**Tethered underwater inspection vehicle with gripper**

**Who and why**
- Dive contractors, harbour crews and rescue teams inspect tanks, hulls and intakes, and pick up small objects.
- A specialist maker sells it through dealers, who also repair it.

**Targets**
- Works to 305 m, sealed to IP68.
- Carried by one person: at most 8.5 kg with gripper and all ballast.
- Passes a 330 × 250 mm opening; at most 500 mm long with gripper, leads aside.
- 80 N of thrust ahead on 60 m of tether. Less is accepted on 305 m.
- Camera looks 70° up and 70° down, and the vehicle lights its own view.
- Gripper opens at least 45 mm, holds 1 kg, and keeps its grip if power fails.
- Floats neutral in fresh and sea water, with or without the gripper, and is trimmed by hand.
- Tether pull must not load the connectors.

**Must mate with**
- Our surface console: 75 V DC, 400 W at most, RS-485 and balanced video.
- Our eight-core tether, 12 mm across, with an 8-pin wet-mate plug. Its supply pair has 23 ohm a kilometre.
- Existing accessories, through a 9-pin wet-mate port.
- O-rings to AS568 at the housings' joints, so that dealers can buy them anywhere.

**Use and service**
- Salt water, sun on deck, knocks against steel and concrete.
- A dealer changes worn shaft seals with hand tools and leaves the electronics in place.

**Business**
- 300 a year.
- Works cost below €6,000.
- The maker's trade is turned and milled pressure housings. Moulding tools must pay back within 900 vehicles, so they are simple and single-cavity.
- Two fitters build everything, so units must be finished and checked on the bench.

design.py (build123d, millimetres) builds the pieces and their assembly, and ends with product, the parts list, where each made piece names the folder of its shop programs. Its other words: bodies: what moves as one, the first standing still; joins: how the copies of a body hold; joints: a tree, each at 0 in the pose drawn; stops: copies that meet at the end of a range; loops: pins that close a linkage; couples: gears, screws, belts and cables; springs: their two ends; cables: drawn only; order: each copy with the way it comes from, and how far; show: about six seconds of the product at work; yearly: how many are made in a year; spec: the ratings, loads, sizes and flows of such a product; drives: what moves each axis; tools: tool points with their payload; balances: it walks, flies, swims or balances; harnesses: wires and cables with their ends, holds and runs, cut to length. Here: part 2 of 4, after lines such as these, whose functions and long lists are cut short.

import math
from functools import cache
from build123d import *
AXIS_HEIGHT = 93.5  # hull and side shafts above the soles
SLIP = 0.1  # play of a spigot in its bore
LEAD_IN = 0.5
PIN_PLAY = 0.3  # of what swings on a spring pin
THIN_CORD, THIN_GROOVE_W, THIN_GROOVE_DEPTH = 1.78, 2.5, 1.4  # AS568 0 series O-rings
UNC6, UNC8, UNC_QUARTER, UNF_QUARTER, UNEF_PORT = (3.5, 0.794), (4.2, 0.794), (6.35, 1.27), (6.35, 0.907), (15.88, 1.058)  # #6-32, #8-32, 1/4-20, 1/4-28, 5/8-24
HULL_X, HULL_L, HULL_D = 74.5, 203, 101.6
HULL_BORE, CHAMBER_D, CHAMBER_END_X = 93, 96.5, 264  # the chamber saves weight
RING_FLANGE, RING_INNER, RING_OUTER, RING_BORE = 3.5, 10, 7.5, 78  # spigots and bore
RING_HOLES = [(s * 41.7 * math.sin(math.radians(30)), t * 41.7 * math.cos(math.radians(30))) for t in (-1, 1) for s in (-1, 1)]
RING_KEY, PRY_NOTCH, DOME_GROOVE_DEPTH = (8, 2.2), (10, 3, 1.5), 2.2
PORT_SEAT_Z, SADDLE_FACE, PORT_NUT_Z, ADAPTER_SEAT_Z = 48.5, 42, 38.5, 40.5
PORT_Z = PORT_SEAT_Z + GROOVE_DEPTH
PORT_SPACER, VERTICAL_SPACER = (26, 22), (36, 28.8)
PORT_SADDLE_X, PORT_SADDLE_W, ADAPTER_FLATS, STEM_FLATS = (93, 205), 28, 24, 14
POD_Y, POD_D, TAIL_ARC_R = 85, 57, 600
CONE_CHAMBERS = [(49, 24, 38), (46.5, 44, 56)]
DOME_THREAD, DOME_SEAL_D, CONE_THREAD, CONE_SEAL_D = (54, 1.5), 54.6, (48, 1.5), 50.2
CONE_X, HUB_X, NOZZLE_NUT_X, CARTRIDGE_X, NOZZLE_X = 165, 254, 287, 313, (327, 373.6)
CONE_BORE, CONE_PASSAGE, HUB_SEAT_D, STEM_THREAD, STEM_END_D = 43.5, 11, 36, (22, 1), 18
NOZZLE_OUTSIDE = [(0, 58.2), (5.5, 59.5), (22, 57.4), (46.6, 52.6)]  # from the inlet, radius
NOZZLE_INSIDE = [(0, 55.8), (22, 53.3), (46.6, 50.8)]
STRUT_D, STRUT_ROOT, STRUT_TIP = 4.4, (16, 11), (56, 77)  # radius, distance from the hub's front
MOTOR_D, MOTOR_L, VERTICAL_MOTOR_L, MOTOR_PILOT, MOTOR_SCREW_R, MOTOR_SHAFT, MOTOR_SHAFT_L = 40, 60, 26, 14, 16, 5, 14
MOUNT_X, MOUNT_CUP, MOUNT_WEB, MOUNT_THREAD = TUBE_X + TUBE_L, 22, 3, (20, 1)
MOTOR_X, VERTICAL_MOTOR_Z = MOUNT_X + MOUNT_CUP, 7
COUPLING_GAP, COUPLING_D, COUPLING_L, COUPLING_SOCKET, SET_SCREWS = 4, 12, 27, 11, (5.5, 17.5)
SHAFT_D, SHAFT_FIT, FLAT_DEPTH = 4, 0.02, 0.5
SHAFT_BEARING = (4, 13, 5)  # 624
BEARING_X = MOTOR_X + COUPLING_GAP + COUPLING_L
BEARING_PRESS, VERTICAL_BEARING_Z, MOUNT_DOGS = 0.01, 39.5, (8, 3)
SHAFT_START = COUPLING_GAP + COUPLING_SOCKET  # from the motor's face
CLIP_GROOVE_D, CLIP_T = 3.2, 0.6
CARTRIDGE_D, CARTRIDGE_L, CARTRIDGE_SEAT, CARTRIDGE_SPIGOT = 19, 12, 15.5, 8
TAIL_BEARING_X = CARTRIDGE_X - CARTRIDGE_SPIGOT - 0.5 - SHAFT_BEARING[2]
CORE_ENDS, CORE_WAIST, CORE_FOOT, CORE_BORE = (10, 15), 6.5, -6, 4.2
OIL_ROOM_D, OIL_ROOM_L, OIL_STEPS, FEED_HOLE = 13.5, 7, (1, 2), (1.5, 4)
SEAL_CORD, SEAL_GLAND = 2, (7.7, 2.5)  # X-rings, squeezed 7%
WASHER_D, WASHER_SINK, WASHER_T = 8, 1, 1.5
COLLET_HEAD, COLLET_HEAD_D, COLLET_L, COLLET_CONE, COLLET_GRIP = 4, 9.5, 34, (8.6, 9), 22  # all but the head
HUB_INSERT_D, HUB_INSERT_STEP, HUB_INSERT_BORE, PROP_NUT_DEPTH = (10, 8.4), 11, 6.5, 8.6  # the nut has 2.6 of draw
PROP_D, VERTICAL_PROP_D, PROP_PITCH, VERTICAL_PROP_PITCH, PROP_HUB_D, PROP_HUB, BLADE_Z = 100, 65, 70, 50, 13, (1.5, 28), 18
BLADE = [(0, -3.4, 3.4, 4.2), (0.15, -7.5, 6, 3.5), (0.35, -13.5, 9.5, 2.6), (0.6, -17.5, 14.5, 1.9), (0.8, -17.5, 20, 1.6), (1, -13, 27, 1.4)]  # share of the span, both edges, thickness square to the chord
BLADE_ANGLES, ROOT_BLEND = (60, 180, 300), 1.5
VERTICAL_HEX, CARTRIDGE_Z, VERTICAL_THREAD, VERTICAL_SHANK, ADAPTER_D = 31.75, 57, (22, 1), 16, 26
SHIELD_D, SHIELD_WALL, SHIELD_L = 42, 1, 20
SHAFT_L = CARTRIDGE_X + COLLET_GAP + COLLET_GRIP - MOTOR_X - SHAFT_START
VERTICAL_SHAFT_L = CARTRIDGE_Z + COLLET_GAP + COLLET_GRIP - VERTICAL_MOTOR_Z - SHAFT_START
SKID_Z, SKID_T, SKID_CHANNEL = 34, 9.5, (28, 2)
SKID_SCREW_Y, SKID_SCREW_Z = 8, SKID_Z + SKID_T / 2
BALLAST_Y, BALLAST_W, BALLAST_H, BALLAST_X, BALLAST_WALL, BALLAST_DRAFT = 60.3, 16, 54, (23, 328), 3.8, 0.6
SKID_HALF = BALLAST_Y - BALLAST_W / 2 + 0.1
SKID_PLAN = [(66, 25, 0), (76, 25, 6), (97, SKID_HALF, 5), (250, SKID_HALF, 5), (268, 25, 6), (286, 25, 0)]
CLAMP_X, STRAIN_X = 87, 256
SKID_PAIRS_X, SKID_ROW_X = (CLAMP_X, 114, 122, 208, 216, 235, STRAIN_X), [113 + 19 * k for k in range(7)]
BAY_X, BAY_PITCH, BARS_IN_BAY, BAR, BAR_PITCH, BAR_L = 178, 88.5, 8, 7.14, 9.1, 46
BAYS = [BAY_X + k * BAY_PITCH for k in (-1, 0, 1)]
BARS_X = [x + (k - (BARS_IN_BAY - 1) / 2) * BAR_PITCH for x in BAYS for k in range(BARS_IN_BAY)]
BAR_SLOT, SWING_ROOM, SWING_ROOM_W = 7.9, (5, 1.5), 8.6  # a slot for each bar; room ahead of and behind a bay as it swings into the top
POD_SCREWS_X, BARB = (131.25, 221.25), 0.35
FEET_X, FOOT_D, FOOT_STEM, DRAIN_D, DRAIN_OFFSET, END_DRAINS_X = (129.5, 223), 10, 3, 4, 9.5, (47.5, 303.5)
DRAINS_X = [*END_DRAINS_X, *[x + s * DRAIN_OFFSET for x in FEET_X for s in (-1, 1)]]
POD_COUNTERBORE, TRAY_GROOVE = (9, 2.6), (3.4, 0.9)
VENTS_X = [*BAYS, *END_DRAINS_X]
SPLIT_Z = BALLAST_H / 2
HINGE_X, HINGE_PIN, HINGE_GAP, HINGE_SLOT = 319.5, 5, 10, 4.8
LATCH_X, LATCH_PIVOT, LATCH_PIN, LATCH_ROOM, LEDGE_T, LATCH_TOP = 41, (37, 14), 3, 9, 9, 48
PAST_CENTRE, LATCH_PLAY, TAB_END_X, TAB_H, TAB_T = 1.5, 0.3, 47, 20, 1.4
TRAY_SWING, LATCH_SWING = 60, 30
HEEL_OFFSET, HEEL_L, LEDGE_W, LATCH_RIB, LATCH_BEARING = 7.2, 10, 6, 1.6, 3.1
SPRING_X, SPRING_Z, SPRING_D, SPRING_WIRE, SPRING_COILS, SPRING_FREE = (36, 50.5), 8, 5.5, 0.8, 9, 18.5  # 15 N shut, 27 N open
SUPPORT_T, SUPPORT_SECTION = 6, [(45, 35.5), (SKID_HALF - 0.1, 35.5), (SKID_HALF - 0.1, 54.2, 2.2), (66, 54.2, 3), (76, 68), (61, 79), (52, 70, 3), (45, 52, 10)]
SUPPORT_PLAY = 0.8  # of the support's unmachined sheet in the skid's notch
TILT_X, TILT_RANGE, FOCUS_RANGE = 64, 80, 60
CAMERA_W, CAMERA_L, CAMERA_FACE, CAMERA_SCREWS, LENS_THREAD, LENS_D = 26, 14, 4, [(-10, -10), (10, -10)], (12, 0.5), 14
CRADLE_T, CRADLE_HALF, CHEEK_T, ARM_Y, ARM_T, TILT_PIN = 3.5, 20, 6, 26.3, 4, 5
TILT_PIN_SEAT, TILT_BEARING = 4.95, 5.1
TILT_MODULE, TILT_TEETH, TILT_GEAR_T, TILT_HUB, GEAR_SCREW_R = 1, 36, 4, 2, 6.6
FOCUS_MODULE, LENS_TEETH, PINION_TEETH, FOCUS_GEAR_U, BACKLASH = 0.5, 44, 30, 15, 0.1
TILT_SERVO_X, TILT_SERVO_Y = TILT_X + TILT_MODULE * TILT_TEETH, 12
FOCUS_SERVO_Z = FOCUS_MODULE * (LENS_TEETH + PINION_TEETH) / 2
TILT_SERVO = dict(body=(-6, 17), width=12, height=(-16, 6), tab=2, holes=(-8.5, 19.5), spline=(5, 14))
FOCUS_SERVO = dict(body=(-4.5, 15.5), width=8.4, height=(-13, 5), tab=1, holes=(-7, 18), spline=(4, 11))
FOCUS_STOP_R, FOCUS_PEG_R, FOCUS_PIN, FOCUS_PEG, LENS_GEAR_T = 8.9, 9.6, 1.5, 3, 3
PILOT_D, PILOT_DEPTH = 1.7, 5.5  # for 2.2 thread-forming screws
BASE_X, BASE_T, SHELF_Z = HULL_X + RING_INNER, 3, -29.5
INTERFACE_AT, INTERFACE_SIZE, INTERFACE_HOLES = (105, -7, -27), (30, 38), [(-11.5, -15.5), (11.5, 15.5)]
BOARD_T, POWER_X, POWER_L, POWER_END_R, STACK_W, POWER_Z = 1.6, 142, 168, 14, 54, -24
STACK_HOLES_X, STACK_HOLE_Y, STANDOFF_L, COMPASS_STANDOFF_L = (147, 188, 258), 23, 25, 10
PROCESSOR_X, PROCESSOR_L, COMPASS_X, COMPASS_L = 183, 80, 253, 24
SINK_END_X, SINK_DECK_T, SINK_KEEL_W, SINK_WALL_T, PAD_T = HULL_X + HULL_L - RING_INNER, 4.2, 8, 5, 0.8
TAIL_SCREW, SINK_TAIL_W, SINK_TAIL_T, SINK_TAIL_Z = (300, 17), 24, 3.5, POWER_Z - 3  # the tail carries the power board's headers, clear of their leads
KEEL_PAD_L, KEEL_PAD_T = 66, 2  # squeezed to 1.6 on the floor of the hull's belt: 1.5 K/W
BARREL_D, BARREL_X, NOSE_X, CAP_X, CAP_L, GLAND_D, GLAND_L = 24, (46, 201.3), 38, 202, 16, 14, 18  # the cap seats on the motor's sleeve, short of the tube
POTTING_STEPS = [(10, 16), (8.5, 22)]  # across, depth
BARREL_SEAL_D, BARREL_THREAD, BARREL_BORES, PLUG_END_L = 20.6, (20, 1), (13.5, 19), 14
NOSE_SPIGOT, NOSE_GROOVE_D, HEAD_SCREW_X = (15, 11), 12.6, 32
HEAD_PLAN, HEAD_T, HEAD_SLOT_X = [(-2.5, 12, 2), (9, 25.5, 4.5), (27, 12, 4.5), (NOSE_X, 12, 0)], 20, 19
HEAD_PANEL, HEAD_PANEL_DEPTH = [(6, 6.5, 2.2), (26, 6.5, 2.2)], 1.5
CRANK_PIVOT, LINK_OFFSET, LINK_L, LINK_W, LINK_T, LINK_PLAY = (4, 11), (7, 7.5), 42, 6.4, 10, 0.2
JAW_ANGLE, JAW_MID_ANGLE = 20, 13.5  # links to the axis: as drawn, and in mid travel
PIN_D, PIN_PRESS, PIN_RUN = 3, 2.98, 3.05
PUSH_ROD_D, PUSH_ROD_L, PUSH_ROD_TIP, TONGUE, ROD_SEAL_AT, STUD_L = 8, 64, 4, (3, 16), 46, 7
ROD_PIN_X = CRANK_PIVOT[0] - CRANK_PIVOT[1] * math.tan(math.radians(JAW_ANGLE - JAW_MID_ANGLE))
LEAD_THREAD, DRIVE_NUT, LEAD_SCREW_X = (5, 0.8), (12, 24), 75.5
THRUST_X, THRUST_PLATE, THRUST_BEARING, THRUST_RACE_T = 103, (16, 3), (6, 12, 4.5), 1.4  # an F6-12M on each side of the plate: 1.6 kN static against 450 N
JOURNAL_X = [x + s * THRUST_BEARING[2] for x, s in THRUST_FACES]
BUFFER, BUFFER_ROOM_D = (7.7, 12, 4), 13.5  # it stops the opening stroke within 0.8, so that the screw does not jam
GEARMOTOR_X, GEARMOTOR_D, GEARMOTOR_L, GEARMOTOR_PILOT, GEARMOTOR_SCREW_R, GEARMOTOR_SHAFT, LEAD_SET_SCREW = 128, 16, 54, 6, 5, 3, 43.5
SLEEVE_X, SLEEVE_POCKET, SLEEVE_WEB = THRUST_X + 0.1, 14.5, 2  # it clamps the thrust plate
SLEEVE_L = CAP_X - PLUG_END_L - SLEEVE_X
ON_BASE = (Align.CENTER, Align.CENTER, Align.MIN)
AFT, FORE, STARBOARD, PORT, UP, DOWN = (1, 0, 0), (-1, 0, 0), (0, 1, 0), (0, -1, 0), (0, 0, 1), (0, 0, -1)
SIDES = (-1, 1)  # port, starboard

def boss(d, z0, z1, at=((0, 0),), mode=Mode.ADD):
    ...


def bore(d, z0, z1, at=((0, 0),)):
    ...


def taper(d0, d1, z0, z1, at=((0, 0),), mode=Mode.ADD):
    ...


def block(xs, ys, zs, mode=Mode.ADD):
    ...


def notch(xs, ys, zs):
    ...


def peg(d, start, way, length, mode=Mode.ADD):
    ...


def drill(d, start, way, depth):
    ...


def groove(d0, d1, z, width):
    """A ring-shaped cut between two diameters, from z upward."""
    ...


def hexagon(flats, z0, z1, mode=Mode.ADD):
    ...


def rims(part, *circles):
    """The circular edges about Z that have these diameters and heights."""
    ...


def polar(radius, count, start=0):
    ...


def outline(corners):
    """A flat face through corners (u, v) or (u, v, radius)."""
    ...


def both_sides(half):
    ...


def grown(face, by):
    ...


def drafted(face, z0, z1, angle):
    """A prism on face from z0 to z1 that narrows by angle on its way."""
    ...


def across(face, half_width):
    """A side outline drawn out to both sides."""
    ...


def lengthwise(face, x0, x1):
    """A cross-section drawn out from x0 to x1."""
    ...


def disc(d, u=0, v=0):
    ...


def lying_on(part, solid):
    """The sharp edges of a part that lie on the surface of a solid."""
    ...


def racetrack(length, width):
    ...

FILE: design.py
# ======== Thrusters


def tail(x0, x1):
    """The pod's tail between two stations, turned on one arc; z = 0 at x0."""
    points = [(POD_D / 2 - TAIL_ARC_R + math.sqrt(TAIL_ARC_R**2 - (x - CONE_X) ** 2), 0, x - x0) for x in (x0, (x0 + x1) / 2, x1)]
    ends = Wire.make_polygon([points[2], (0, 0, x1 - x0), (0, 0, 0), points[0]], close=False)
    revolve(Face(Wire([Edge.make_three_point_arc(*points), *ends.edges()])), Axis.Z)


MOUNT_FLANGE = (46, 3)
CONE_WAIST, CONE_FLOOR, CONE_FLOOR_D, CONE_DRILL = 68, 84, 39, 25
STEM_THREAD_AT = (NOZZLE_NUT_X - CONE_X - 1, NOZZLE_NUT_X - CONE_X + 9)


def make_tail_cone():
    hub, end, shoulder = HUB_X - CONE_X, CARTRIDGE_X - CONE_X, MOUNT_X - CONE_X + MOUNT_FLANGE[1]
    with BuildPart() as cone:
        tail(CONE_X, HUB_X)
        boss(HUB_SEAT_D - SLIP, hub, hub + 2.5)
        boss(STEM_THREAD[0], hub, STEM_THREAD_AT[1])
        boss(STEM_END_D - SLIP, hub, end)
        bore(CONE_SEAL_D, 0, 9)
        bore(CONE_THREAD[0], 9, shoulder - 4)
        bore(CONE_THREAD[0] + 0.6, shoulder - 4, shoulder)
        bore(CONE_BORE, shoulder, CONE_WAIST)
        for chamber in CONE_CHAMBERS:
            bore(*chamber)
        taper(CONE_BORE, CONE_FLOOR_D, CONE_WAIST, CONE_FLOOR, mode=Mode.SUBTRACT)
        taper(CONE_DRILL, 0, CONE_FLOOR, CONE_FLOOR + CONE_DRILL / 2 / math.tan(math.radians(59)), mode=Mode.SUBTRACT)
        bore(CONE_PASSAGE, CONE_FLOOR, end)
        bore(SHAFT_BEARING[1] - BEARING_PRESS, TAIL_BEARING_X - CONE_X, end)  # this bearing takes the propeller's side load off the seals
        bore(CARTRIDGE_SEAT, end - CARTRIDGE_SPIGOT - 0.5, end)
        chamfer(rims(cone, (CONE_SEAL_D, 0), (STEM_THREAD[0], STEM_THREAD_AT[1])), 0.8)
        chamfer(rims(cone, (CARTRIDGE_SEAT, end), (HUB_SEAT_D - SLIP, hub + 2.5)), LEAD_IN)
        chamfer(rims(cone, (SHAFT_BEARING[1] - BEARING_PRESS, end - CARTRIDGE_SPIGOT - 0.5)), 0.3)
    return cone.part


MOTOR_SCREWS = polar(MOTOR_SCREW_R, 4, 45)
MOUNT_L = BEARING_X - MOUNT_X + SHAFT_BEARING[2] - 0.1  # the retainer bears on the outer ring
KEY_HOLE_AT = COUPLING_GAP + SET_SCREWS[1]


def make_motor_mount():
    seat = BEARING_X - MOUNT_X
    with BuildPart() as mount:
        boss(MOUNT_FLANGE[0], -MOUNT_DOGS[1], MOUNT_FLANGE[1])
        boss(CONE_BORE - 0.05, 0, MOUNT_CUP + MOUNT_WEB)
        boss(MOUNT_THREAD[0], 0, MOUNT_L)
        bore(MOTOR_D + 0.5, -MOUNT_DOGS[1], MOUNT_CUP)
        bore(MOTOR_PILOT, MOUNT_CUP, seat - 3)
        bore(SHAFT_BEARING[1] - 2, 0, seat)
        bore(SHAFT_BEARING[1], seat, MOUNT_L)
        chamfer(rims(mount, (MOUNT_THREAD[0], MOUNT_L), (CONE_BORE - 0.05, MOUNT_CUP + MOUNT_WEB), (SHAFT_BEARING[1], MOUNT_L)), LEAD_IN)
        bore(3.4, MOUNT_CUP, MOUNT_CUP + MOUNT_WEB, MOTOR_SCREWS)
        drill(4, (0, 0, MOUNT_CUP + KEY_HOLE_AT), AFT, 20)  # for the coupling's key
        for s in SIDES:  # two dogs hold it in the side tube while the cone is screwed on, and against the motor's torque
            notch((-POD_D, POD_D), (s * MOUNT_DOGS[0] / 2, s * POD_D), (-MOUNT_DOGS[1], 0))
    return mount.part


BEARING_CAP = (24, 8, 2.5)  # across, depth, floor


def make_bearing_retainer():
    d, depth, floor = BEARING_CAP
    with BuildPart() as cap:
        boss(d, -depth, floor)
        bore(MOUNT_THREAD[0], -depth, 0)
        bore(MOUNT_THREAD[0] + 0.4, -2.5, 0)
        bore(SHAFT_BEARING[1] - 2, 0, floor)
        chamfer(rims(cap, (d, floor), (d, -depth)), LEAD_IN)
    return cap.part


def make_coupling():
    with BuildPart() as coupling:
        boss(COUPLING_D, 0, COUPLING_L - 4)
        boss(6.2, 0, COUPLING_L)  # bears on the inner ring when going astern
        bore(MOTOR_SHAFT, 0, COUPLING_SOCKET)
        bore(SHAFT_D, 0, COUPLING_L)
        chamfer(rims(coupling, (COUPLING_D, 0), (COUPLING_D, COUPLING_L - 4)), LEAD_IN)
        for z in SET_SCREWS:
            drill(3, (0, 0, z), AFT, COUPLING_D)
    return coupling.part


CLIPS_AT = [COUPLING_L - COUPLING_SOCKET + SHAFT_BEARING[2]]
VERTICAL_CLIPS_AT = [VERTICAL_BEARING_Z - VERTICAL_MOTOR_Z - SHAFT_START + z for z in (-CLIP_T - 0.05, SHAFT_BEARING[2])]
SHAFT_FLAT = (3, 10)


def propeller_shaft(length, clips):
    d = SHAFT_D - SHAFT_FIT
    with BuildPart() as shaft:
        boss(d, 0, length)
        chamfer(shaft.edges().filter_by(GeomType.CIRCLE), LEAD_IN)
        notch((SHAFT_D / 2 - FLAT_DEPTH, d), (-d, d), SHAFT_FLAT)
        for z in clips:  # E-clips pass thrust and sea pressure to the bearing
            groove(CLIP_GROOVE_D, SHAFT_D, z, CLIP_T + 0.05)
    return shaft.part


def make_thruster_shaft():
    return propeller_shaft(SHAFT_L, CLIPS_AT)


def make_vertical_shaft():
    return propeller_shaft(VERTICAL_SHAFT_L, VERTICAL_CLIPS_AT)


STRUT_ANGLES = (45, 135, 225, 315)
NOZZLE_INLET, HUB_L = NOZZLE_X[0] - HUB_X, NOZZLE_NUT_X - HUB_X
NOZZLE_END, THROAT_R, HUB_WEB_R = NOZZLE_X[1] - HUB_X, NOZZLE_INSIDE[-1][1], 22
RIB_R, STRUT_HEEL = (THROAT_R - 0.7, THROAT_R - 0.1), 4.6


def on_strut(r):
    (r0, z0), (r1, z1) = STRUT_ROOT, STRUT_TIP
    return r, z0 + (r - r0) * (z1 - z0) / (r1 - r0)


def strut_shadow(corners, way):
    """A slice as wide as a strut, with draft: behind it for way 1, in front of it for -1."""
    start, half, lean = on_strut(40 if way > 0 else 30)[1], STRUT_D / 2 + 0.05, 100 * math.tan(math.radians(0.7))
    flanks = outline([(-half, start), (half, start), (half + lean, start + 100 * way), (-half - lean, start + 100 * way)])
    return (across(outline(corners), STRUT_D) & lengthwise(flanks, 0, 100)).solid()


STRUT_END = [on_strut(RIB_R[0]), STRUT_TIP]
HEEL_LINE = [(r, z + STRUT_HEEL) for r, z in STRUT_END[::-1]]


def ducted_hub(behind):
    """behind: the outline of what stands behind the outer end of each strut."""
    outside, inside = ([(r, NOZZLE_INLET + z) for z, r in side] for side in (NOZZLE_OUTSIDE, NOZZLE_INSIDE))
    root, tip = Vector(STRUT_ROOT[0], 0, STRUT_ROOT[1]), Vector(STRUT_TIP[0], 0, STRUT_TIP[1])
    web = strut_shadow([(HUB_WEB_R - 2, 0), (HUB_WEB_R, 0), on_strut(HUB_WEB_R + 0.3), on_strut(HUB_WEB_R - 4)], -1)
    with BuildPart() as nozzle:
        tail(HUB_X, NOZZLE_NUT_X)
        with BuildSketch(Plane.XZ):
            with BuildLine():
                ThreePointArc(outside[0], (59.2, NOZZLE_INLET + 2.5), outside[1])
                ThreePointArc(*outside[1:])
                ThreePointArc(*inside)
                Line(outside[0], inside[0])
                Line(outside[-1], inside[-1])
            make_face()
        revolve(axis=Axis.Z)
        for angle in STRUT_ANGLES:
            add(web.rotate(Axis.Z, angle))  # each strut runs out along the hub, so that the mould opens
            add(strut_shadow([*STRUT_END, *behind], 1).rotate(Axis.Z, angle))
            peg(STRUT_D, root.rotate(Axis.Z, angle), (tip - root).rotate(Axis.Z, angle), (tip - root).length)
        taper(HUB_SEAT_D + 0.06, HUB_SEAT_D, 0, 3, mode=Mode.SUBTRACT)
        taper(HUB_SEAT_D, 26.5, 3, HUB_L - 3, mode=Mode.SUBTRACT)
        bore(STEM_THREAD[0] + SLIP, 0, HUB_L)
    return nozzle.part


def nozzle_moulding():
    """A rib runs from each strut to the outlet, so that the mould opens."""
    return ducted_hub([(THROAT_R + 0.9, NOZZLE_END), (RIB_R[1], NOZZLE_END)])


def make_nozzle():  # the ribs are turned away, which leaves 3 mm all round the blades; each strut keeps a short square heel
    return ducted_hub(HEEL_LINE)


def make_nozzle_nut():
    with BuildPart() as nut:
        tail(NOZZLE_NUT_X, CARTRIDGE_X)
        bore(STEM_END_D, 0, CARTRIDGE_X - NOZZLE_NUT_X)
        bore(STEM_THREAD[0], 0, 9.5)
        bore(STEM_THREAD[0] + 0.4, 9.5, 12)
    return nut.part


CARTRIDGE_GROOVE_AT = -5


def make_cartridge_body():
    with BuildPart() as body:
        boss(CARTRIDGE_D, 0, CARTRIDGE_L)
        boss(CARTRIDGE_SEAT - SLIP, -CARTRIDGE_SPIGOT, 0)
        chamfer(rims(body, (CARTRIDGE_D, CARTRIDGE_L), (CARTRIDGE_SEAT - SLIP, -CARTRIDGE_SPIGOT)), LEAD_IN)
        groove(CARTRIDGE_SEAT - 2 * THIN_GROOVE_DEPTH, CARTRIDGE_D, CARTRIDGE_GROOVE_AT, THIN_GROOVE_W)
        bore(SHAFT_D + 0.4, -CARTRIDGE_SPIGOT, CORE_FOOT)  # this floor backs the inner seal
        bore(CORE_ENDS[0], CORE_FOOT - SLIP, CARTRIDGE_L)
        bore(OIL_ROOM_D, OIL_STEPS[1], CARTRIDGE_L)
        bore(CORE_ENDS[1], OIL_ROOM_L, CARTRIDGE_L)
    return body.part


OUTER_SEAL_AT = CARTRIDGE_L - WASHER_SINK - SEAL_GLAND[1]


def make_cartridge_core():
    with BuildPart() as core:
        boss(CORE_ENDS[0] - 0.06, CORE_FOOT, OIL_STEPS[0])
        boss(CORE_WAIST, OIL_STEPS[0], OIL_ROOM_L)
        boss(CORE_ENDS[1] - 0.06, OIL_ROOM_L, CARTRIDGE_L)
        bore(CORE_BORE, CORE_FOOT, CARTRIDGE_L)
        for z in (CORE_FOOT, OUTER_SEAL_AT):
            bore(SEAL_GLAND[0], z, z + SEAL_GLAND[1])
        bore(WASHER_D, CARTRIDGE_L - WASHER_SINK, CARTRIDGE_L)
        drill(FEED_HOLE[0], (0, 0, FEED_HOLE[1]), AFT, CORE_WAIST)  # feeds oil to the seals; faces down on a lying shaft
        notch((5, 8), (-0.5, 0.5), (CARTRIDGE_L - 0.3, CARTRIDGE_L))  # index line over the feed hole
    return core.part


def make_cartridge_oil():  # drawn in through the feed hole under vacuum
    with BuildPart() as oil:
        for d, z in zip((CORE_ENDS[0], OIL_ROOM_D), OIL_STEPS):
            boss(d, z, OIL_ROOM_L)
        bore(CORE_WAIST, 0, OIL_ROOM_L)
    return oil.part


COLLET_SLIT = (0.6, 17)


def make_collet():
    with BuildPart() as collet:
        boss(COLLET_HEAD_D, -COLLET_HEAD, 0)
        taper(COLLET_CONE[0], UNF_QUARTER[0], 0, COLLET_CONE[1])
        boss(UNF_QUARTER[0], COLLET_CONE[1], COLLET_L)
        chamfer(rims(collet, (UNF_QUARTER[0], COLLET_L)), LEAD_IN)
        bore(SHAFT_D, -COLLET_HEAD, COLLET_GRIP + 0.5)
        notch((-10, 10), (-COLLET_SLIT[0] / 2, COLLET_SLIT[0] / 2), (-COLLET_HEAD, COLLET_SLIT[1]))
    return collet.part


def hub_insert_outside(mode):
    for d, end in zip(HUB_INSERT_D, (HUB_INSERT_STEP, PROP_HUB[1])):
        boss(d, PROP_HUB[0], end, mode=mode)


def make_hub_insert():  # knurled and moulded into the propeller: cone and nut bear on steel, not on nylon
    with BuildPart() as insert:
        hub_insert_outside(Mode.ADD)
        bore(HUB_INSERT_BORE, *PROP_HUB)
        taper(COLLET_CONE[0], UNF_QUARTER[0], 0, COLLET_CONE[1], mode=Mode.SUBTRACT)
    return insert.part


def blade_sections(d, pitch, hand):
    """For each station of a blade: its two edges, on a helix of the pitch, and its thickness."""
    root, rows = 4.5, []
    for share, lead, trail, thick in BLADE:
        r, size = root + share * (d / 2 + 0.5 - root), d / PROP_D if share else 1
        rows.append((*(Vector(r, hand * t * size, BLADE_Z + pitch * math.atan2(t * size, r) / math.tau) for t in (lead, trail)), thick))
    return rows


def propeller(d, pitch, hand):
    sections = []
    for lead, trail, thick in blade_sections(d, pitch, hand):
        chord, middle = trail - lead, (lead + trail) / 2
        land, belly = Vector(0, 0, 0.45), Vector(0, 0, thick / 2 * chord.length / abs(chord.Y))
        back, face = (Edge.make_bezier(lead + land * s, middle + (2 * belly - land) * s, trail + land * s) for s in SIDES)
        sections.append(Wire([back, Edge.make_line(trail - land, trail + land), face, Edge.make_line(lead + land, lead - land)]))
    blade = Solid.make_loft(sections) & Solid.make_cylinder(d / 2, COLLET_L)
    with BuildPart() as prop:
        taper(PROP_HUB_D - 0.5, PROP_HUB_D, PROP_HUB[0], BLADE_Z)
        taper(PROP_HUB_D, PROP_HUB_D - 0.3, BLADE_Z, PROP_HUB[1])
        hub = prop.part.solid()
        add([blade.rotate(Axis.Z, angle) for angle in BLADE_ANGLES])
        fillet([e for e in lying_on(prop, hub) if e.geom_type != GeomType.CIRCLE], ROOT_BLEND)
        hub_insert_outside(Mode.SUBTRACT)
    return prop.part


def make_port_propeller():
    return propeller(PROP_D, PROP_PITCH, -1)


def make_starboard_propeller():
    return propeller(PROP_D, PROP_PITCH, 1)


def make_vertical_propeller():
    return propeller(VERTICAL_PROP_D, VERTICAL_PROP_PITCH, 1)


def make_vertical_mount():
    top = CARTRIDGE_Z - PORT_Z
    with BuildPart() as mount:
        boss(VERTICAL_SPACER[0], 0, top)
        chamfer(rims(mount, (VERTICAL_SPACER[0], top)), 1.5)
        hexagon(VERTICAL_HEX, 0, top, Mode.INTERSECT)
        boss(VERTICAL_THREAD[0], -VERTICAL_SHANK, 0)
        bore(CONE_PASSAGE, -VERTICAL_SHANK, top)
        bore(SHAFT_BEARING[1] - BEARING_PRESS, VERTICAL_BEARING_Z - PORT_Z, top)
        bore(CARTRIDGE_SEAT, top - CARTRIDGE_SPIGOT - 0.5, top)
        chamfer(rims(mount, (CARTRIDGE_SEAT, top), (SHAFT_BEARING[1] - BEARING_PRESS, top - CARTRIDGE_SPIGOT - 0.5), (VERTICAL_THREAD[0], -VERTICAL_SHANK)), LEAD_IN)
    return mount.part


ADAPTER_L, ADAPTER_FLATS_AT = ADAPTER_SEAT_Z - VERTICAL_MOTOR_Z, PORT_NUT_Z - VERTICAL_MOTOR_Z - 0.5


def make_vertical_adapter():  # carries the motor, and is the nut of the mount
    with BuildPart() as adapter:
        boss(MOTOR_D, 0, MOUNT_WEB)
        boss(ADAPTER_D, 0, ADAPTER_L)
        bore(MOTOR_PILOT, 0, ADAPTER_L)
        bore(VERTICAL_THREAD[0], ADAPTER_L - 8, ADAPTER_L)
        bore(VERTICAL_THREAD[0] + 0.4, ADAPTER_L - 10.5, ADAPTER_L - 8)
        chamfer(rims(adapter, (MOTOR_PILOT, 0), (ADAPTER_D, ADAPTER_L)), 0.3)
        bore(3.4, 0, MOUNT_WEB, MOTOR_SCREWS)
        drill(4, (0, 0, KEY_HOLE_AT), AFT, 20)
        for s in SIDES:  # the flats lie in the port saddle's slot
            notch((s * ADAPTER_FLATS / 2, s * ADAPTER_D), (-ADAPTER_D, ADAPTER_D), (ADAPTER_FLATS_AT, ADAPTER_L))
    return adapter.part


def make_motor_shield():  # keeps the motor's field from the compass
    with BuildPart() as shield:
        boss(SHIELD_D, -SHIELD_L, 0)
        bore(SHIELD_D - 2 * SHIELD_WALL, -SHIELD_L, 0)
    return shield.part


# ======== Skid and ballast

SKID_HOLES = [*[(x, s * SKID_SCREW_Y) for x in SKID_PAIRS_X for s in SIDES], *[(x, 0) for x in SKID_ROW_X]]
END_TAP, EDGE_TAP = 18, 23


def support_notch(side):
    (x0, x1), end = (POD_SCREWS_X[0] + s * (SUPPORT_T + SUPPORT_PLAY) / 2 for s in SIDES), side * (SUPPORT_SECTION[0][0] - 2.2)
    return outline([(x0, end, 2.2), (x1, end, 2.2), (x1, side * 60), (x0, side * 60)])


def make_skid_plate():
    with BuildPart() as plate:
        extrude(both_sides(SKID_PLAN), SKID_T)
        notch((0, 400), (-SKID_CHANNEL[0] / 2, SKID_CHANNEL[0] / 2), (SKID_T - SKID_CHANNEL[1], SKID_T))  # clears the hull
        bore(UNC6[0], 0, SKID_T, SKID_HOLES)
        bore(UNC8[0], 0, SKID_T, [(STRAIN_X, 0)])
        for s in SIDES:
            extrude(Pos(0, 0, SUPPORT_SECTION[0][1] - SKID_Z) * support_notch(s), SKID_T, mode=Mode.SUBTRACT)
            drill(UNC6[0], (SKID_PLAN[0][0], s * SKID_SCREW_Y, SKID_T / 2), AFT, END_TAP)
            drill(UNC6[0], (SKID_PLAN[-1][0], s * SKID_SCREW_Y, SKID_T / 2), FORE, END_TAP)
            for x in POD_SCREWS_X:
                drill(UNC6[0], (x, s * SKID_HALF, SKID_T / 2), (0, -s, 0), EDGE_TAP)
    return plate.part


def make_thruster_support():
    with BuildPart() as strut:
        extrude(outline(SUPPORT_SECTION), SUPPORT_T / 2, both=True)
        bore(POD_D, -SUPPORT_T, SUPPORT_T, [(POD_Y, AXIS_HEIGHT)])
        drill(3.7, (40, SKID_SCREW_Z, 0), AFT, 20)
    return strut.part


POD_SIDE = Pos(sum(BALLAST_X) / 2, SPLIT_Z) * racetrack(BALLAST_X[1] - BALLAST_X[0], BALLAST_H)
BAY_L = (BARS_IN_BAY - 1) * BAR_PITCH + BAR_SLOT


def pod_skin(way):
    """Half a ballast pod, solid: the top for way 1, the tray for -1."""
    half, lean = BALLAST_W / 2, 30 * math.tan(math.radians(BALLAST_DRAFT))
    with BuildPart() as skin:
        add(across(POD_SIDE, BALLAST_W))
        add(lengthwise(outline([(-half, SPLIT_Z), (half, SPLIT_Z), (half - lean, SPLIT_Z + 30 * way), (lean - half, SPLIT_Z + 30 * way)]), 0, 400), mode=Mode.INTERSECT)
        fillet([e for e in skin.edges() if abs(e.center().Y) > 5 and abs(e.center().Z - SPLIT_Z) > 1], 2.5)
        add(across(outline([(0, -1), (LATCH_X + 0.2, -1), (LATCH_X, LATCH_PIVOT[1]), (LATCH_X + 0.6, 60), (0, 60)]), 20), mode=Mode.SUBTRACT)
    return skin.part


def pod_rooms(way):
    """The tray's slots or the top's three bays, and the pockets that keep the walls even."""
    starts, ends = ([x + s * BAY_L / 2 for x in BAYS] for s in SIDES)
    if way > 0:
        spans = zip([LATCH_X + 3, *[x - SWING_ROOM[0] for x in starts[1:]]], [*[x + SWING_ROOM[1] for x in ends[:-1]], HINGE_X - 13])
        spans = [*spans, *[(x - 1.9, x + 1.9) for x in POD_SCREWS_X]]  # two ribs stand under each screw's head
        plans = [*[(*span, SWING_ROOM_W / 2) for span in spans], (HINGE_X - 10.5, BALLAST_X[1], HINGE_SLOT / 2)]
    else:
        spans = [*[(x - BAR_SLOT / 2, x + BAR_SLOT / 2) for x in BARS_X], *[(x0 + 2, x1 - 2) for x0, x1 in zip(ends, starts[1:])]]
        spans += [(LATCH_X + 3, starts[0] - BALLAST_WALL), (ends[-1] + 2, HINGE_X - HEEL_OFFSET - BALLAST_WALL), (HINGE_X - HEEL_OFFSET, BALLAST_X[1])]
        plans = [(*span, BAR_SLOT / 2) for span in spans]
    inside = across(grown(POD_SIDE, -BALLAST_WALL), BALLAST_W)
    return [(drafted(both_sides([(x0, y, 0), (x1, y, 0)]), SPLIT_Z, SPLIT_Z + 30 * way, BALLAST_DRAFT) & inside).solid() for x0, x1, y in plans]

def knuckle(side_view, y0, y1, way):
    """Half a hinge lug that stands past the split, with draft on its flanks."""
    flanks = drafted(outline([(300, y0), (340, y0), (340, y1), (300, y1)]), SPLIT_Z, SPLIT_Z + way * 20, BALLAST_DRAFT)
    return (across(Pos(HINGE_X, SPLIT_Z) * side_view, BALLAST_W) & flanks).solid()


EAR_D = 2 * (BALLAST_X[1] - HINGE_X) - 1


def ear_rooms():
    return [knuckle(disc(EAR_D + 3.6), s * (HINGE_GAP / 2 - 0.2), s * BALLAST_W, 1) for s in SIDES]


def tab_rooms(way):
    """Recesses in both flanks for the latch's side tabs."""
    floor = BALLAST_W / 2 - TAB_T - 2 * LATCH_PLAY
    plans = [outline([(LATCH_X - 1, s * floor), (TAB_END_X + 0.6, s * floor), (TAB_END_X + 0.6, s * BALLAST_W), (LATCH_X - 1, s * BALLAST_W)]) for s in SIDES]
    return [drafted(plan, SPLIT_Z, SPLIT_Z + way * (TAB_H / 2 + 1.5) + 1, BALLAST_DRAFT) for plan in plans]


def heel():
    """The flat on the top's lugs that the tray's stern wall lies on when it is open."""
    lean, r = math.tan(math.radians(BALLAST_DRAFT)), EAR_D / 2 - 1
    flat = [Vector(u, -t).rotate(Axis.Z, TRAY_SWING) for u, t in ((0.1 - r, 0), *[(t * lean - HEEL_OFFSET, t) for t in (2, HEEL_L)])]
    return outline([(0, 0), *[(p.X, p.Y) for p in flat[:2]], (flat[2].X, flat[2].Y, 0.5), (r - 0.1, 0)])


LEDGE_RAMP = [(LATCH_PIVOT[0] - PAST_CENTRE, SPLIT_Z + LEDGE_T - 1), (LATCH_X, SPLIT_Z)]  # turns the latch aside as the tray is shut


def pod_top_moulding():
    tip, crest = LEDGE_RAMP[0][0], SPLIT_Z + LEDGE_T
    ledge = drafted(both_sides([(tip, LEDGE_W / 2, 0), (LATCH_X + 1, LEDGE_W / 2, 0)]), SPLIT_Z, crest + 1, 1)
    ledge &= across(outline([*LEDGE_RAMP, (LATCH_X + 1, SPLIT_Z), (LATCH_X + 1, crest - 1), (tip + 1, crest), (tip - 1, crest)]), BALLAST_W)
    with BuildPart() as top:
        add(pod_skin(1))
        add(pod_rooms(1), mode=Mode.SUBTRACT)
        for s in SIDES:
            add([knuckle(shape, s * HINGE_SLOT / 2, s * (HINGE_GAP / 2 - 0.2), -1) for shape in (disc(EAR_D - 2), heel())])
        add([*ear_rooms(), *tab_rooms(1)], mode=Mode.SUBTRACT)
        add(ledge)  # its crest lies ahead of the latch's pin, so the tray's weight draws the latch shut
    return top.part


def make_pod_top():
    with BuildPart() as top:
        add(pod_top_moulding())
        drill(HINGE_PIN + PIN_PLAY, (HINGE_X, -10, SPLIT_Z), STARBOARD, 20)
        for x in POD_SCREWS_X:
            drill(3.7, (x, -10, SKID_SCREW_Z), STARBOARD, 20)
            for s in SIDES:
                drill(POD_COUNTERBORE[0], (x, s * BALLAST_W / 2, SKID_SCREW_Z), (0, -s, 0), POD_COUNTERBORE[1])
        bore(DRAIN_D, BALLAST_H - BALLAST_WALL - 1, BALLAST_H, [(x, 0) for x in VENTS_X])  # let the air out
    return top.part


def tray_throat():
    return drafted(both_sides([(HINGE_X - HEEL_OFFSET, HINGE_GAP / 2 + 0.1, 0), (340, HINGE_GAP / 2 + 0.1, 0)]), SPLIT_Z, 14, BALLAST_DRAFT)


def pod_tray_moulding():
    x, z = LATCH_PIVOT
    lug = across(outline([(x - 3.5, z - 3.5, 3.4), (LATCH_X + 1, z - 3.5), (LATCH_X + 1, z + 3.5), (x - 3.5, z + 3.5, 3.4)]), 1.25)
    half, floor = TRAY_GROOVE[0] / 2, BALLAST_W / 2 - TRAY_GROOVE[1]
    grooves = [drafted(outline([(u - half, s * floor), (u + half, s * floor), (u + half, s * BALLAST_W), (u - half, s * BALLAST_W)]), -1, SPLIT_Z - 1, BALLAST_DRAFT) for u in FEET_X for s in SIDES]
    with BuildPart() as tray:
        add(pod_skin(-1))
        add([*pod_rooms(-1), *tab_rooms(-1), tray_throat(), *grooves], mode=Mode.SUBTRACT)
        for s in SIDES:
            add(knuckle(disc(EAR_D - 1), s * (HINGE_GAP / 2 + 0.1), s * (BALLAST_W / 2 - 0.55), 1))
            add(Pos(0, s * (LATCH_ROOM / 2 - 1.55)) * lug)
    return tray.part


def make_pod_tray():
    (x, z), drains = LATCH_PIVOT, [(x, 0) for x in DRAINS_X]
    with BuildPart() as tray:
        add(pod_tray_moulding())
        drill(HINGE_PIN, (HINGE_X, -10, SPLIT_Z), STARBOARD, 20)
        drill(LATCH_PIN, (x, -10, z), STARBOARD, 20)
        drill(SPRING_D + PIN_PLAY, (LATCH_X, 0, SPRING_Z), AFT, SPRING_X[1] - LATCH_X)
        bore(DRAIN_D, -1, BALLAST_WALL + 1, drains)
        taper(DRAIN_D, 0, BALLAST_WALL + 1, BALLAST_WALL + 1 + DRAIN_D / 2 / math.tan(math.radians(59)), drains, Mode.SUBTRACT)
        bore(FOOT_STEM, -1, BALLAST_WALL + 1, [(x, 0) for x in FEET_X])
    return tray.part


LATCH_BACK = [(LATCH_X - 0.4, LATCH_TOP), (LATCH_X - 0.4, LATCH_PIVOT[1] - 1), (LATCH_X - 7.4, 0)]


def latch_rooms():
    """The room under the hook, two pockets above it that are too narrow for the ledge, and the spring's seat."""
    def room(ys, zs, floor):
        return Plane.YZ * drafted(outline([(ys[0], zs[0]), (ys[1], zs[0]), (ys[1], zs[1]), (ys[0], zs[1])]), LATCH_X, floor, BALLAST_DRAFT)
    inside, half = across(grown(POD_SIDE, -3), BALLAST_W), LATCH_ROOM / 2
    hook, sill = SPLIT_Z + LEDGE_T, LATCH_PIVOT[1] - 4
    rooms = [room((-half, half), (sill, hook + LATCH_PLAY), 20), *[room((s * LATCH_RIB / 2, s * half), (hook + BALLAST_WALL, LATCH_TOP - 3), 20) for s in SIDES]]
    return [*[(r & inside).solid() for r in rooms], room((-half, half), (2, sill + 1), SPRING_X[0])]


def pod_latch_moulding():
    """The pod's nose: it turns on the tray, and its cross wall hooks over the ledge of the top."""
    with BuildPart() as latch:
        add(across(POD_SIDE, BALLAST_W))
        extrude(Pos(0, 0, -1) * both_sides([(BALLAST_X[0] - 1, BALLAST_W / 2 - 1, 0), (LATCH_X, BALLAST_W / 2, 0)]), 60, mode=Mode.INTERSECT)
        fillet([e for e in latch.edges() if e.geom_type != GeomType.LINE], 2.5)
        add(across(outline([*LATCH_BACK, (0, 0), (0, LATCH_TOP - 1)]), BALLAST_W), mode=Mode.INTERSECT)
        add(latch_rooms(), mode=Mode.SUBTRACT)
        add(Plane.YZ * drafted(disc(3, 0, SPRING_Z), SPRING_X[0], SPRING_X[0] + 2, 5))  # centres the spring
        for s in SIDES:  # the tabs line the tray up with the top
            y0, y1 = s * (BALLAST_W / 2 - SLIP), s * (BALLAST_W / 2 - SLIP - TAB_T)
            add(Plane.YZ * drafted(Pos(0, SPLIT_Z) * both_sides([(y0, TAB_H / 2, 0), (y1, TAB_H / 2, 0)]), LATCH_BACK[0][0], TAB_END_X, BALLAST_DRAFT))
    return latch.part


def make_pod_latch():
    x, z = LATCH_PIVOT
    with BuildPart() as latch:
        add(pod_latch_moulding())
        drill(LATCH_BEARING, (x, -10, z), STARBOARD, 20)
    return latch.part


def make_latch_spring():
    with BuildPart() as spring:
        boss(SPRING_D, 0, SPRING_X[1] - SPRING_X[0])
        bore(SPRING_D - 2 * SPRING_WIRE, 0, SPRING_FREE)
    return spring.part


def make_ballast_bar():
    with BuildPart() as bar:
        Box(BAR, BAR, BAR_L, align=ON_BASE)
    return bar.part


# ======== Camera


def gear_outline(module, teeth):
    """Involute teeth of 20 degrees, the first on +X."""
    pitch, pressure = module * teeth / 2, math.radians(20)
    base, root, tip = pitch * math.cos(pressure), pitch - 1.25 * module, pitch + module
    involute = lambda r: math.tan(a := math.acos(min(base / r, 1))) - a
    half = lambda r: (math.pi / 2 - BACKLASH) * module / (2 * pitch) + involute(pitch) - involute(r)
    radii = [root + (tip - root) * k / 4 for k in range(5)]
    flanks = [[Vector(r, 0).rotate(Axis.Z, math.degrees(math.tau * k / teeth + s * half(r))) for r in radii[::-s]] for k in range(teeth) for s in SIDES]
    return Face(Wire([e for a, b in zip(flanks, flanks[1:] + flanks[:1]) for e in (Edge.make_spline(a), Edge.make_line(a[-1], b[0]))]))


GEAR_SCREWS = polar(GEAR_SCREW_R, 2, 90)


def make_tilt_gear():
    with BuildPart() as gear:
        extrude(gear_outline(TILT_MODULE, TILT_TEETH), TILT_GEAR_T, dir=UP)
        boss(8, 0, TILT_GEAR_T + TILT_HUB)
        bore(TILT_PIN_SEAT, 0, TILT_GEAR_T + TILT_HUB)
        bore(2.4, 0, TILT_GEAR_T, GEAR_SCREWS)
    return gear.part


def make_lens_gear():
    with BuildPart() as gear:
        extrude(gear_outline(FOCUS_MODULE, LENS_TEETH), LENS_GEAR_T, dir=UP)
        bore(LENS_D - 0.08, 0, LENS_GEAR_T)
        bore(FOCUS_PIN, 0, LENS_GEAR_T, [(-FOCUS_STOP_R, 0)])
    return gear.part


def make_focus_pinion():
    with BuildPart() as gear:
        extrude(gear_outline(FOCUS_MODULE, PINION_TEETH), 4, dir=UP)
        bore(FOCUS_SERVO["spline"][0] - 0.05, 0, 4)
    return gear.part


FOCUS_PEG_ANGLE = math.radians(FOCUS_RANGE) + math.acos((FOCUS_STOP_R**2 + FOCUS_PEG_R**2 - ((FOCUS_PIN + FOCUS_PEG) / 2) ** 2) / (2 * FOCUS_STOP_R * FOCUS_PEG_R))


def make_camera_cradle():
    back, front = -CAMERA_FACE, -CAMERA_FACE - CRADLE_T
    (u0, u1), half = FOCUS_SERVO["body"], FOCUS_SERVO["width"] / 2 + 0.2
    with BuildPart() as cradle:
        add(lengthwise(outline([(-CRADLE_HALF, -15, 4), (CRADLE_HALF, -15, 4), (CRADLE_HALF, 25.5, 6), (-CRADLE_HALF - 1, 25.5, 3)]), front, back))
        for s in SIDES:
            add(Pos(0, s * (CRADLE_HALF - CHEEK_T / 2)) * across(outline([(back, -10), (8, -10, 6), (8, 10, 6), (back, 10)]), CHEEK_T / 2))
            peg(FOCUS_PEG, (front, s * FOCUS_PEG_R * math.sin(FOCUS_PEG_ANGLE), -FOCUS_PEG_R * math.cos(FOCUS_PEG_ANGLE)), FORE, 5)  # ends the lens's travel
        peg(9, (0, -CRADLE_HALF, 0), PORT, TILT_GEAR_T + TILT_HUB)
        drill(TILT_PIN_SEAT, (0, -30, 0), STARBOARD, 60)
        drill(LENS_D + 1.6, (back, 0, 0), FORE, CRADLE_T)
        notch((front, back), (-u1 - 0.2, -u0 + 0.2), (FOCUS_SERVO_Z - half, FOCUS_SERVO_Z + half))
        for y, z in CAMERA_SCREWS:
            drill(2.4, (back, y, z), FORE, CRADLE_T)
        for u in FOCUS_SERVO["holes"]:
            peg(4.4, (front, -u, FOCUS_SERVO_Z), AFT, PILOT_DEPTH)
            drill(PILOT_D, (front, -u, FOCUS_SERVO_Z), AFT, PILOT_DEPTH)
        for x, z in GEAR_SCREWS:
            drill(PILOT_D, (x, CRADLE_HALF, z), PORT, CHEEK_T)
    return cradle.part


def make_camera_base():
    """Ring, two arms for the tilt pins, a wall for the servo and a shelf for the interface board; x = 0 on the hull ring."""
    pin, servo, (u0, u1), half = TILT_X - BASE_X, TILT_SERVO_X - BASE_X, TILT_SERVO["body"], TILT_SERVO["width"] / 2 + 0.2
    (bx, by, bz), seat = INTERFACE_AT, TILT_SERVO_Y + TILT_SERVO["tab"]
    posts = [(bx - BASE_X + x, by + y) for x, y in INTERFACE_HOLES]
    wall = outline([(servo - 10, SHELF_Z), (servo + 10, SHELF_Z), (servo + 10, 25, 5), (11, 28, 3), (7, 40.5), (0, 40.5), (0, 35), (servo - 10, 29, 3)])
    with BuildPart() as base:
        add(lengthwise(disc(HULL_BORE - 1.5), 0, BASE_T))
        drill(RING_BORE - 2, (0, 0, 0), AFT, BASE_T)
        notch((0, BASE_T), [s * (RING_KEY[0] / 2 + 1) for s in SIDES], (0, HULL_D))  # passes the port saddle's tongue
        for s in SIDES:
            add(Pos(0, s * (ARM_Y + ARM_T / 2)) * across(outline([(pin - 6, -6, 5.9), (BASE_T, -9), (BASE_T, 9), (pin - 6, 6, 5.9)]), ARM_T / 2))
            block((0, BASE_T), (s * ARM_Y, s * 41), (-9, 9))
        block((0, bx - BASE_X + INTERFACE_SIZE[0] / 2), (-26, seat + PILOT_DEPTH), (SHELF_Z - 2.5, SHELF_Z))
        block((0, BASE_T), (-15, 15), (-42, SHELF_Z))
        add(Pos(0, seat + PILOT_DEPTH / 2) * across(wall, PILOT_DEPTH / 2))
        boss(5, SHELF_Z, bz, posts)
        bore(PILOT_D, SHELF_Z - 3, bz, posts)
        notch((servo - half, servo + 20), (seat, seat + PILOT_DEPTH), (u0 - 0.2, u1 + 0.2))
        for u in TILT_SERVO["holes"]:
            drill(PILOT_D, (servo, seat, u), STARBOARD, PILOT_DEPTH)
        drill(TILT_BEARING, (pin, -40, 0), STARBOARD, 80)
        for y, z in RING_HOLES:
            drill(3.4, (0, y, z), AFT, BASE_T)
            drill(7, (BASE_T, y, z), AFT, 22)
    return base.part


def plain_board(length, width, holes, hole_d, end_radius=2):
    with BuildPart() as board:
        extrude(both_sides([(0, width / 2, 2), (length, width / 2, end_radius)]), BOARD_T)
        bore(hole_d, 0, BOARD_T, holes)
    return board.part


def make_interface_board():
    return plain_board(*INTERFACE_SIZE, [(x + INTERFACE_SIZE[0] / 2, y) for x, y in INTERFACE_HOLES], 2.4)


# ======== Board stack


def stack_holes(origin, stations):
    return [(x - origin, s * STACK_HOLE_Y) for x in stations for s in SIDES]


TAIL_HOLES = [(TAIL_SCREW[0] - POWER_X, s * TAIL_SCREW[1]) for s in SIDES]
POWER_HOLES = [*stack_holes(POWER_X, STACK_HOLES_X), *TAIL_HOLES]


def make_power_board():
    return plain_board(POWER_L, STACK_W, POWER_HOLES, 3.2, POWER_END_R)


def make_processor_board():
    return plain_board(PROCESSOR_L, STACK_W, stack_holes(PROCESSOR_X, STACK_HOLES_X[1:]), 3.2)


def make_compass_board():
    return plain_board(COMPASS_L, STACK_W, stack_holes(COMPASS_X, STACK_HOLES_X[2:]), 3.2, 12)


SINK_D, SINK_BOSS_D, SINK_FILLET = HULL_BORE - 0.2, 6.5, 5.5


def sink_tail_plan():
    """The starboard half of the tail, from the corner of the end wall on."""
    root, (x, y), ear = SINK_END_X - POWER_X, TAIL_HOLES[1], SINK_BOSS_D / 2 + 0.5
    return [(root, STACK_W / 2, 0), (root, SINK_TAIL_W / 2, 6.5), (x - 13, SINK_TAIL_W / 2, 6.5), (x - ear, y + ear, 3.5), (x + ear, y + ear, 3.5)]


def make_heat_sink():
    """Its end wall is screwed to the rear hull ring, its keel lies through a gap pad on the hull, which the water cools, and its tail reaches into the rear dome."""
    length, deck = SINK_END_X - POWER_X, POWER_Z - PAD_T
    with BuildPart() as sink:
        block((0, length), (-STACK_W / 2, STACK_W / 2), (deck - SINK_DECK_T, deck))
        block((0, length), (-SINK_KEEL_W / 2, SINK_KEEL_W / 2), (-HULL_D, deck))
        block((length - SINK_WALL_T, length), (-STACK_W / 2, STACK_W / 2), (-HULL_D, deck))
        fillet([e for e in sink.edges().filter_by(Axis.Z) if abs(e.center().X - length + SINK_WALL_T) < 0.01 and abs(e.center().Y) < SINK_KEEL_W], SINK_FILLET)
        add(lengthwise(disc(SINK_D), 0, length), mode=Mode.INTERSECT)
        extrude(Pos(0, 0, SINK_TAIL_Z) * both_sides([(length - SINK_WALL_T, STACK_W / 2, 0), *sink_tail_plan()]), SINK_TAIL_T, dir=DOWN)
        boss(SINK_BOSS_D, SINK_TAIL_Z, POWER_Z, POWER_HOLES)
        bore(3, SINK_TAIL_Z - SINK_TAIL_T, POWER_Z, POWER_HOLES)
        for y, z in RING_HOLES[:2]:
            drill(3.4, (length, y, z), FORE, SINK_WALL_T)
    return sink.part


def make_keel_thermal_pad():
    with BuildPart() as pad:
        block((0, KEEL_PAD_L), (-SINK_KEEL_W / 2, SINK_KEEL_W / 2), (-HULL_D, 0))
        peg(SINK_D + 2 * KEEL_PAD_T, (0, 0, 0), AFT, KEEL_PAD_L, Mode.INTERSECT)
        drill(SINK_D, (0, 0, 0), AFT, KEEL_PAD_L)
    return pad.part


# ======== Gripper

BARREL_L = BARREL_X[1] - BARREL_X[0]
ROD_GROOVE_DEPTH = 1.35  # a little shallower than the other thin grooves, so that the ring is not loose on the rod


def make_gripper_tube():
    with BuildPart() as tube:
        boss(BARREL_D, 0, BARREL_L)
        bore(BARREL_BORES[0], 0, BARREL_L)
        bore(BARREL_BORES[1], THRUST_X - BARREL_X[0], BARREL_L)
        for end, way in ((0, 1), (BARREL_L, -1)):
            bore(BARREL_SEAL_D, end, end + way * 7)
            bore(BARREL_THREAD[0], end, end + way * 14.5)
            bore(BARREL_THREAD[0] + 0.4, end + way * 14.5, end + way * 17)
            chamfer(rims(tube, (BARREL_SEAL_D, end)), LEAD_IN)
    return tube.part


def barrel_plug():
    """The sealed, threaded end that nose and cap share, from z = 0 upward."""
    boss(BARREL_SEAL_D - SLIP, 0, 6)
    boss(BARREL_THREAD[0] - 1.6, 6, 8)
    boss(BARREL_THREAD[0], 8, PLUG_END_L - 0.7)
    taper(BARREL_THREAD[0], BARREL_THREAD[0] - 1.4, PLUG_END_L - 0.7, PLUG_END_L)
    groove(BARREL_SEAL_D - 2 * THIN_GROOVE_DEPTH, BARREL_D, 2, THIN_GROOVE_W)


BUFFER_SEAT = PLUG_END_L - BUFFER[2]


def make_gripper_nose():
    collar, (d, length) = NOSE_X - BARREL_X[0], NOSE_SPIGOT
    with BuildPart() as nose:
        barrel_plug()
        boss(BARREL_D, collar, 0)
        boss(d - 0.04, collar - length, collar)
        groove(NOSE_GROOVE_D, d, HEAD_SCREW_X - BARREL_X[0] - 1.6, 3.2)
        bore(PUSH_ROD_D, collar - length, PLUG_END_L)
        bore(BUFFER_ROOM_D, BUFFER_SEAT, PLUG_END_L)
        chamfer(rims(nose, (d - 0.04, collar - length), (PUSH_ROD_D, collar - length), (PUSH_ROD_D, BUFFER_SEAT), (BUFFER_ROOM_D, PLUG_END_L), (BARREL_D, collar)), LEAD_IN)
    return nose.part


def make_gripper_cap():  # knurled; the lead is potted into its neck
    with BuildPart() as cap:
        barrel_plug()
        boss(BARREL_D, -CAP_L, 0)
        boss(GLAND_D, -CAP_L - GLAND_L, -CAP_L)
        for d, depth in POTTING_STEPS:
            drill(d, (0, 0, -CAP_L - GLAND_L), UP, depth)
        bore(11, -CAP_L + 4, PLUG_END_L)
        chamfer(rims(cap, (BARREL_D, -CAP_L), (BARREL_D, 0), (GLAND_D, -CAP_L - GLAND_L)), 0.8)
    return cap.part


GEARMOTOR_SCREWS = polar(GEARMOTOR_SCREW_R, 2, 90)
SLEEVE_SEAT, SLEEVE_FLOOR, SLEEVE_KEY_HOLE = (x - SLEEVE_X for x in (THRUST_X + THRUST_PLATE[1], GEARMOTOR_X, LEAD_SCREW_X + LEAD_SET_SCREW))


def make_motor_sleeve():  # the gearmotor is screwed to its web and hangs free in it; its wall takes the cap's clamping and the sea's push
    d = BARREL_BORES[1] - SLIP
    with BuildPart() as sleeve:
        boss(d, 0, SLEEVE_L)
        bore(THRUST_PLATE[0], 0, SLEEVE_SEAT)
        bore(SLEEVE_POCKET, 0, SLEEVE_FLOOR - SLEEVE_WEB)
        bore(GEARMOTOR_PILOT, 0, SLEEVE_FLOOR)
        bore(GEARMOTOR_D + 0.5, SLEEVE_FLOOR, SLEEVE_L)
        chamfer(rims(sleeve, (d, 0), (THRUST_PLATE[0], 0)), 0.3)
        bore(2.2, SLEEVE_SEAT, SLEEVE_FLOOR, GEARMOTOR_SCREWS)
        drill(4, (0, 0, SLEEVE_KEY_HOLE), AFT, d)  # for the lead screw's set screw
    return sleeve.part


def make_thrust_plate():  # stands between the two thrust bearings, and is the screw's plain bearing
    d, thick = THRUST_PLATE[0] - 0.04, THRUST_PLATE[1]
    with BuildPart() as plate:
        boss(d, 0, thick)
        bore(THRUST_BEARING[0] + 0.05, 0, thick)
        chamfer(plate.edges().filter_by(GeomType.CIRCLE), 0.3)
    return plate.part


LEAD_SCREW_L, LEAD_SHOULDER = GEARMOTOR_X - SLEEVE_WEB - LEAD_SCREW_X - 2.5, JOURNAL_X[1] - LEAD_SCREW_X
LEAD_JOURNAL = JOURNAL_X[0] - LEAD_SCREW_X + 0.4  # it ends inside the front race: the nut is run up to no play, and locked
LEAD_THREAD_L = LEAD_JOURNAL - 1.5


def make_lead_screw():
    with BuildPart() as screw:
        boss(LEAD_THREAD[0], 0, LEAD_THREAD_L)
        boss(3.8, LEAD_THREAD_L, LEAD_JOURNAL)
        boss(THRUST_BEARING[0] - SHAFT_FIT, LEAD_JOURNAL, LEAD_SHOULDER)
        boss(10, LEAD_SHOULDER, LEAD_SCREW_L)
        chamfer(rims(screw, (LEAD_THREAD[0], 0), (10, LEAD_SCREW_L)), LEAD_IN)
        bore(GEARMOTOR_SHAFT, LEAD_SCREW_L - 9.5, LEAD_SCREW_L)
        drill(3, (-6, 0, LEAD_SET_SCREW), AFT, 12)
    return screw.part


def make_drive_nut():
    d, length = DRIVE_NUT
    with BuildPart() as nut:
        boss(d, 0, length)
        chamfer(nut.edges().filter_by(GeomType.CIRCLE), LEAD_IN)
        bore(LEAD_THREAD[0], 0, length)
    return nut.part


def make_push_rod():
    d, (thick, length) = PUSH_ROD_D - 0.06, TONGUE
    with BuildPart() as rod:
        boss(d, 0, PUSH_ROD_L)
        boss(3.8, PUSH_ROD_L, PUSH_ROD_L + 1.5)
        boss(LEAD_THREAD[0], PUSH_ROD_L + 1.5, PUSH_ROD_L + STUD_L)
        chamfer(rims(rod, (d, 0), (LEAD_THREAD[0], PUSH_ROD_L + STUD_L)), LEAD_IN)
        groove(PUSH_ROD_D - 2 * ROD_GROOVE_DEPTH, PUSH_ROD_D, ROD_SEAL_AT, THIN_GROOVE_W)
        for s in SIDES:
            notch((-d, d), (s * thick / 2, s * d), (0, length))
        drill(PIN_PRESS, (0, -d, PUSH_ROD_TIP), STARBOARD, 2 * d)
    return rod.part


LINK_PIVOT = (CRANK_PIVOT[0] + LINK_OFFSET[0], CRANK_PIVOT[1] + LINK_OFFSET[1])
HEAD_PINS = [(x, s * y) for s in SIDES for x, y in (CRANK_PIVOT, LINK_PIVOT)]
SLOT_HALF = LINK_T / 2 + LINK_PLAY / 2


def make_gripper_head():
    with BuildPart() as head:
        extrude(both_sides(HEAD_PLAN), HEAD_T / 2, both=True)
        notch((-10, HEAD_SLOT_X), (-30, 30), (-SLOT_HALF, SLOT_HALF))
        for z in (HEAD_T / 2 - HEAD_PANEL_DEPTH, -HEAD_T / 2):
            extrude(Pos(0, 0, z) * both_sides(HEAD_PANEL), HEAD_PANEL_DEPTH, mode=Mode.SUBTRACT)
        drill(NOSE_SPIGOT[0], (NOSE_X, 0, 0), FORE, NOSE_SPIGOT[1] + 0.5)
        drill(PUSH_ROD_D + 0.5, (NOSE_X, 0, 0), FORE, NOSE_X - HEAD_SLOT_X)
        drill(3, (HEAD_SCREW_X, -20, 0), STARBOARD, 40)
        bore(PIN_PRESS, -HEAD_T, HEAD_T, HEAD_PINS)
        bore(PIN_D + 0.5, 0, HEAD_T, [(ROD_PIN_X, 0)])  # the rod's pin is pressed in through here
    return head.part


LINK_SHAPE = Pos(LINK_L / 2, 0) * racetrack(LINK_L + LINK_W, LINK_W)
CRANK_ARM_Z = TONGUE[0] / 2 + LINK_PLAY
CRANK_SLOT = Rot(0, 0, 90 + JAW_MID_ANGLE) * Pos(CRANK_PIVOT[1] + 0.4, 0) * racetrack(PIN_RUN + 1.6, PIN_RUN)


def make_jaw_link():
    with BuildPart() as link:
        extrude(LINK_SHAPE, LINK_T / 2, both=True)
        bore(PIN_RUN, -LINK_T, LINK_T, [(0, 0), (LINK_L, 0)])
    return link.part
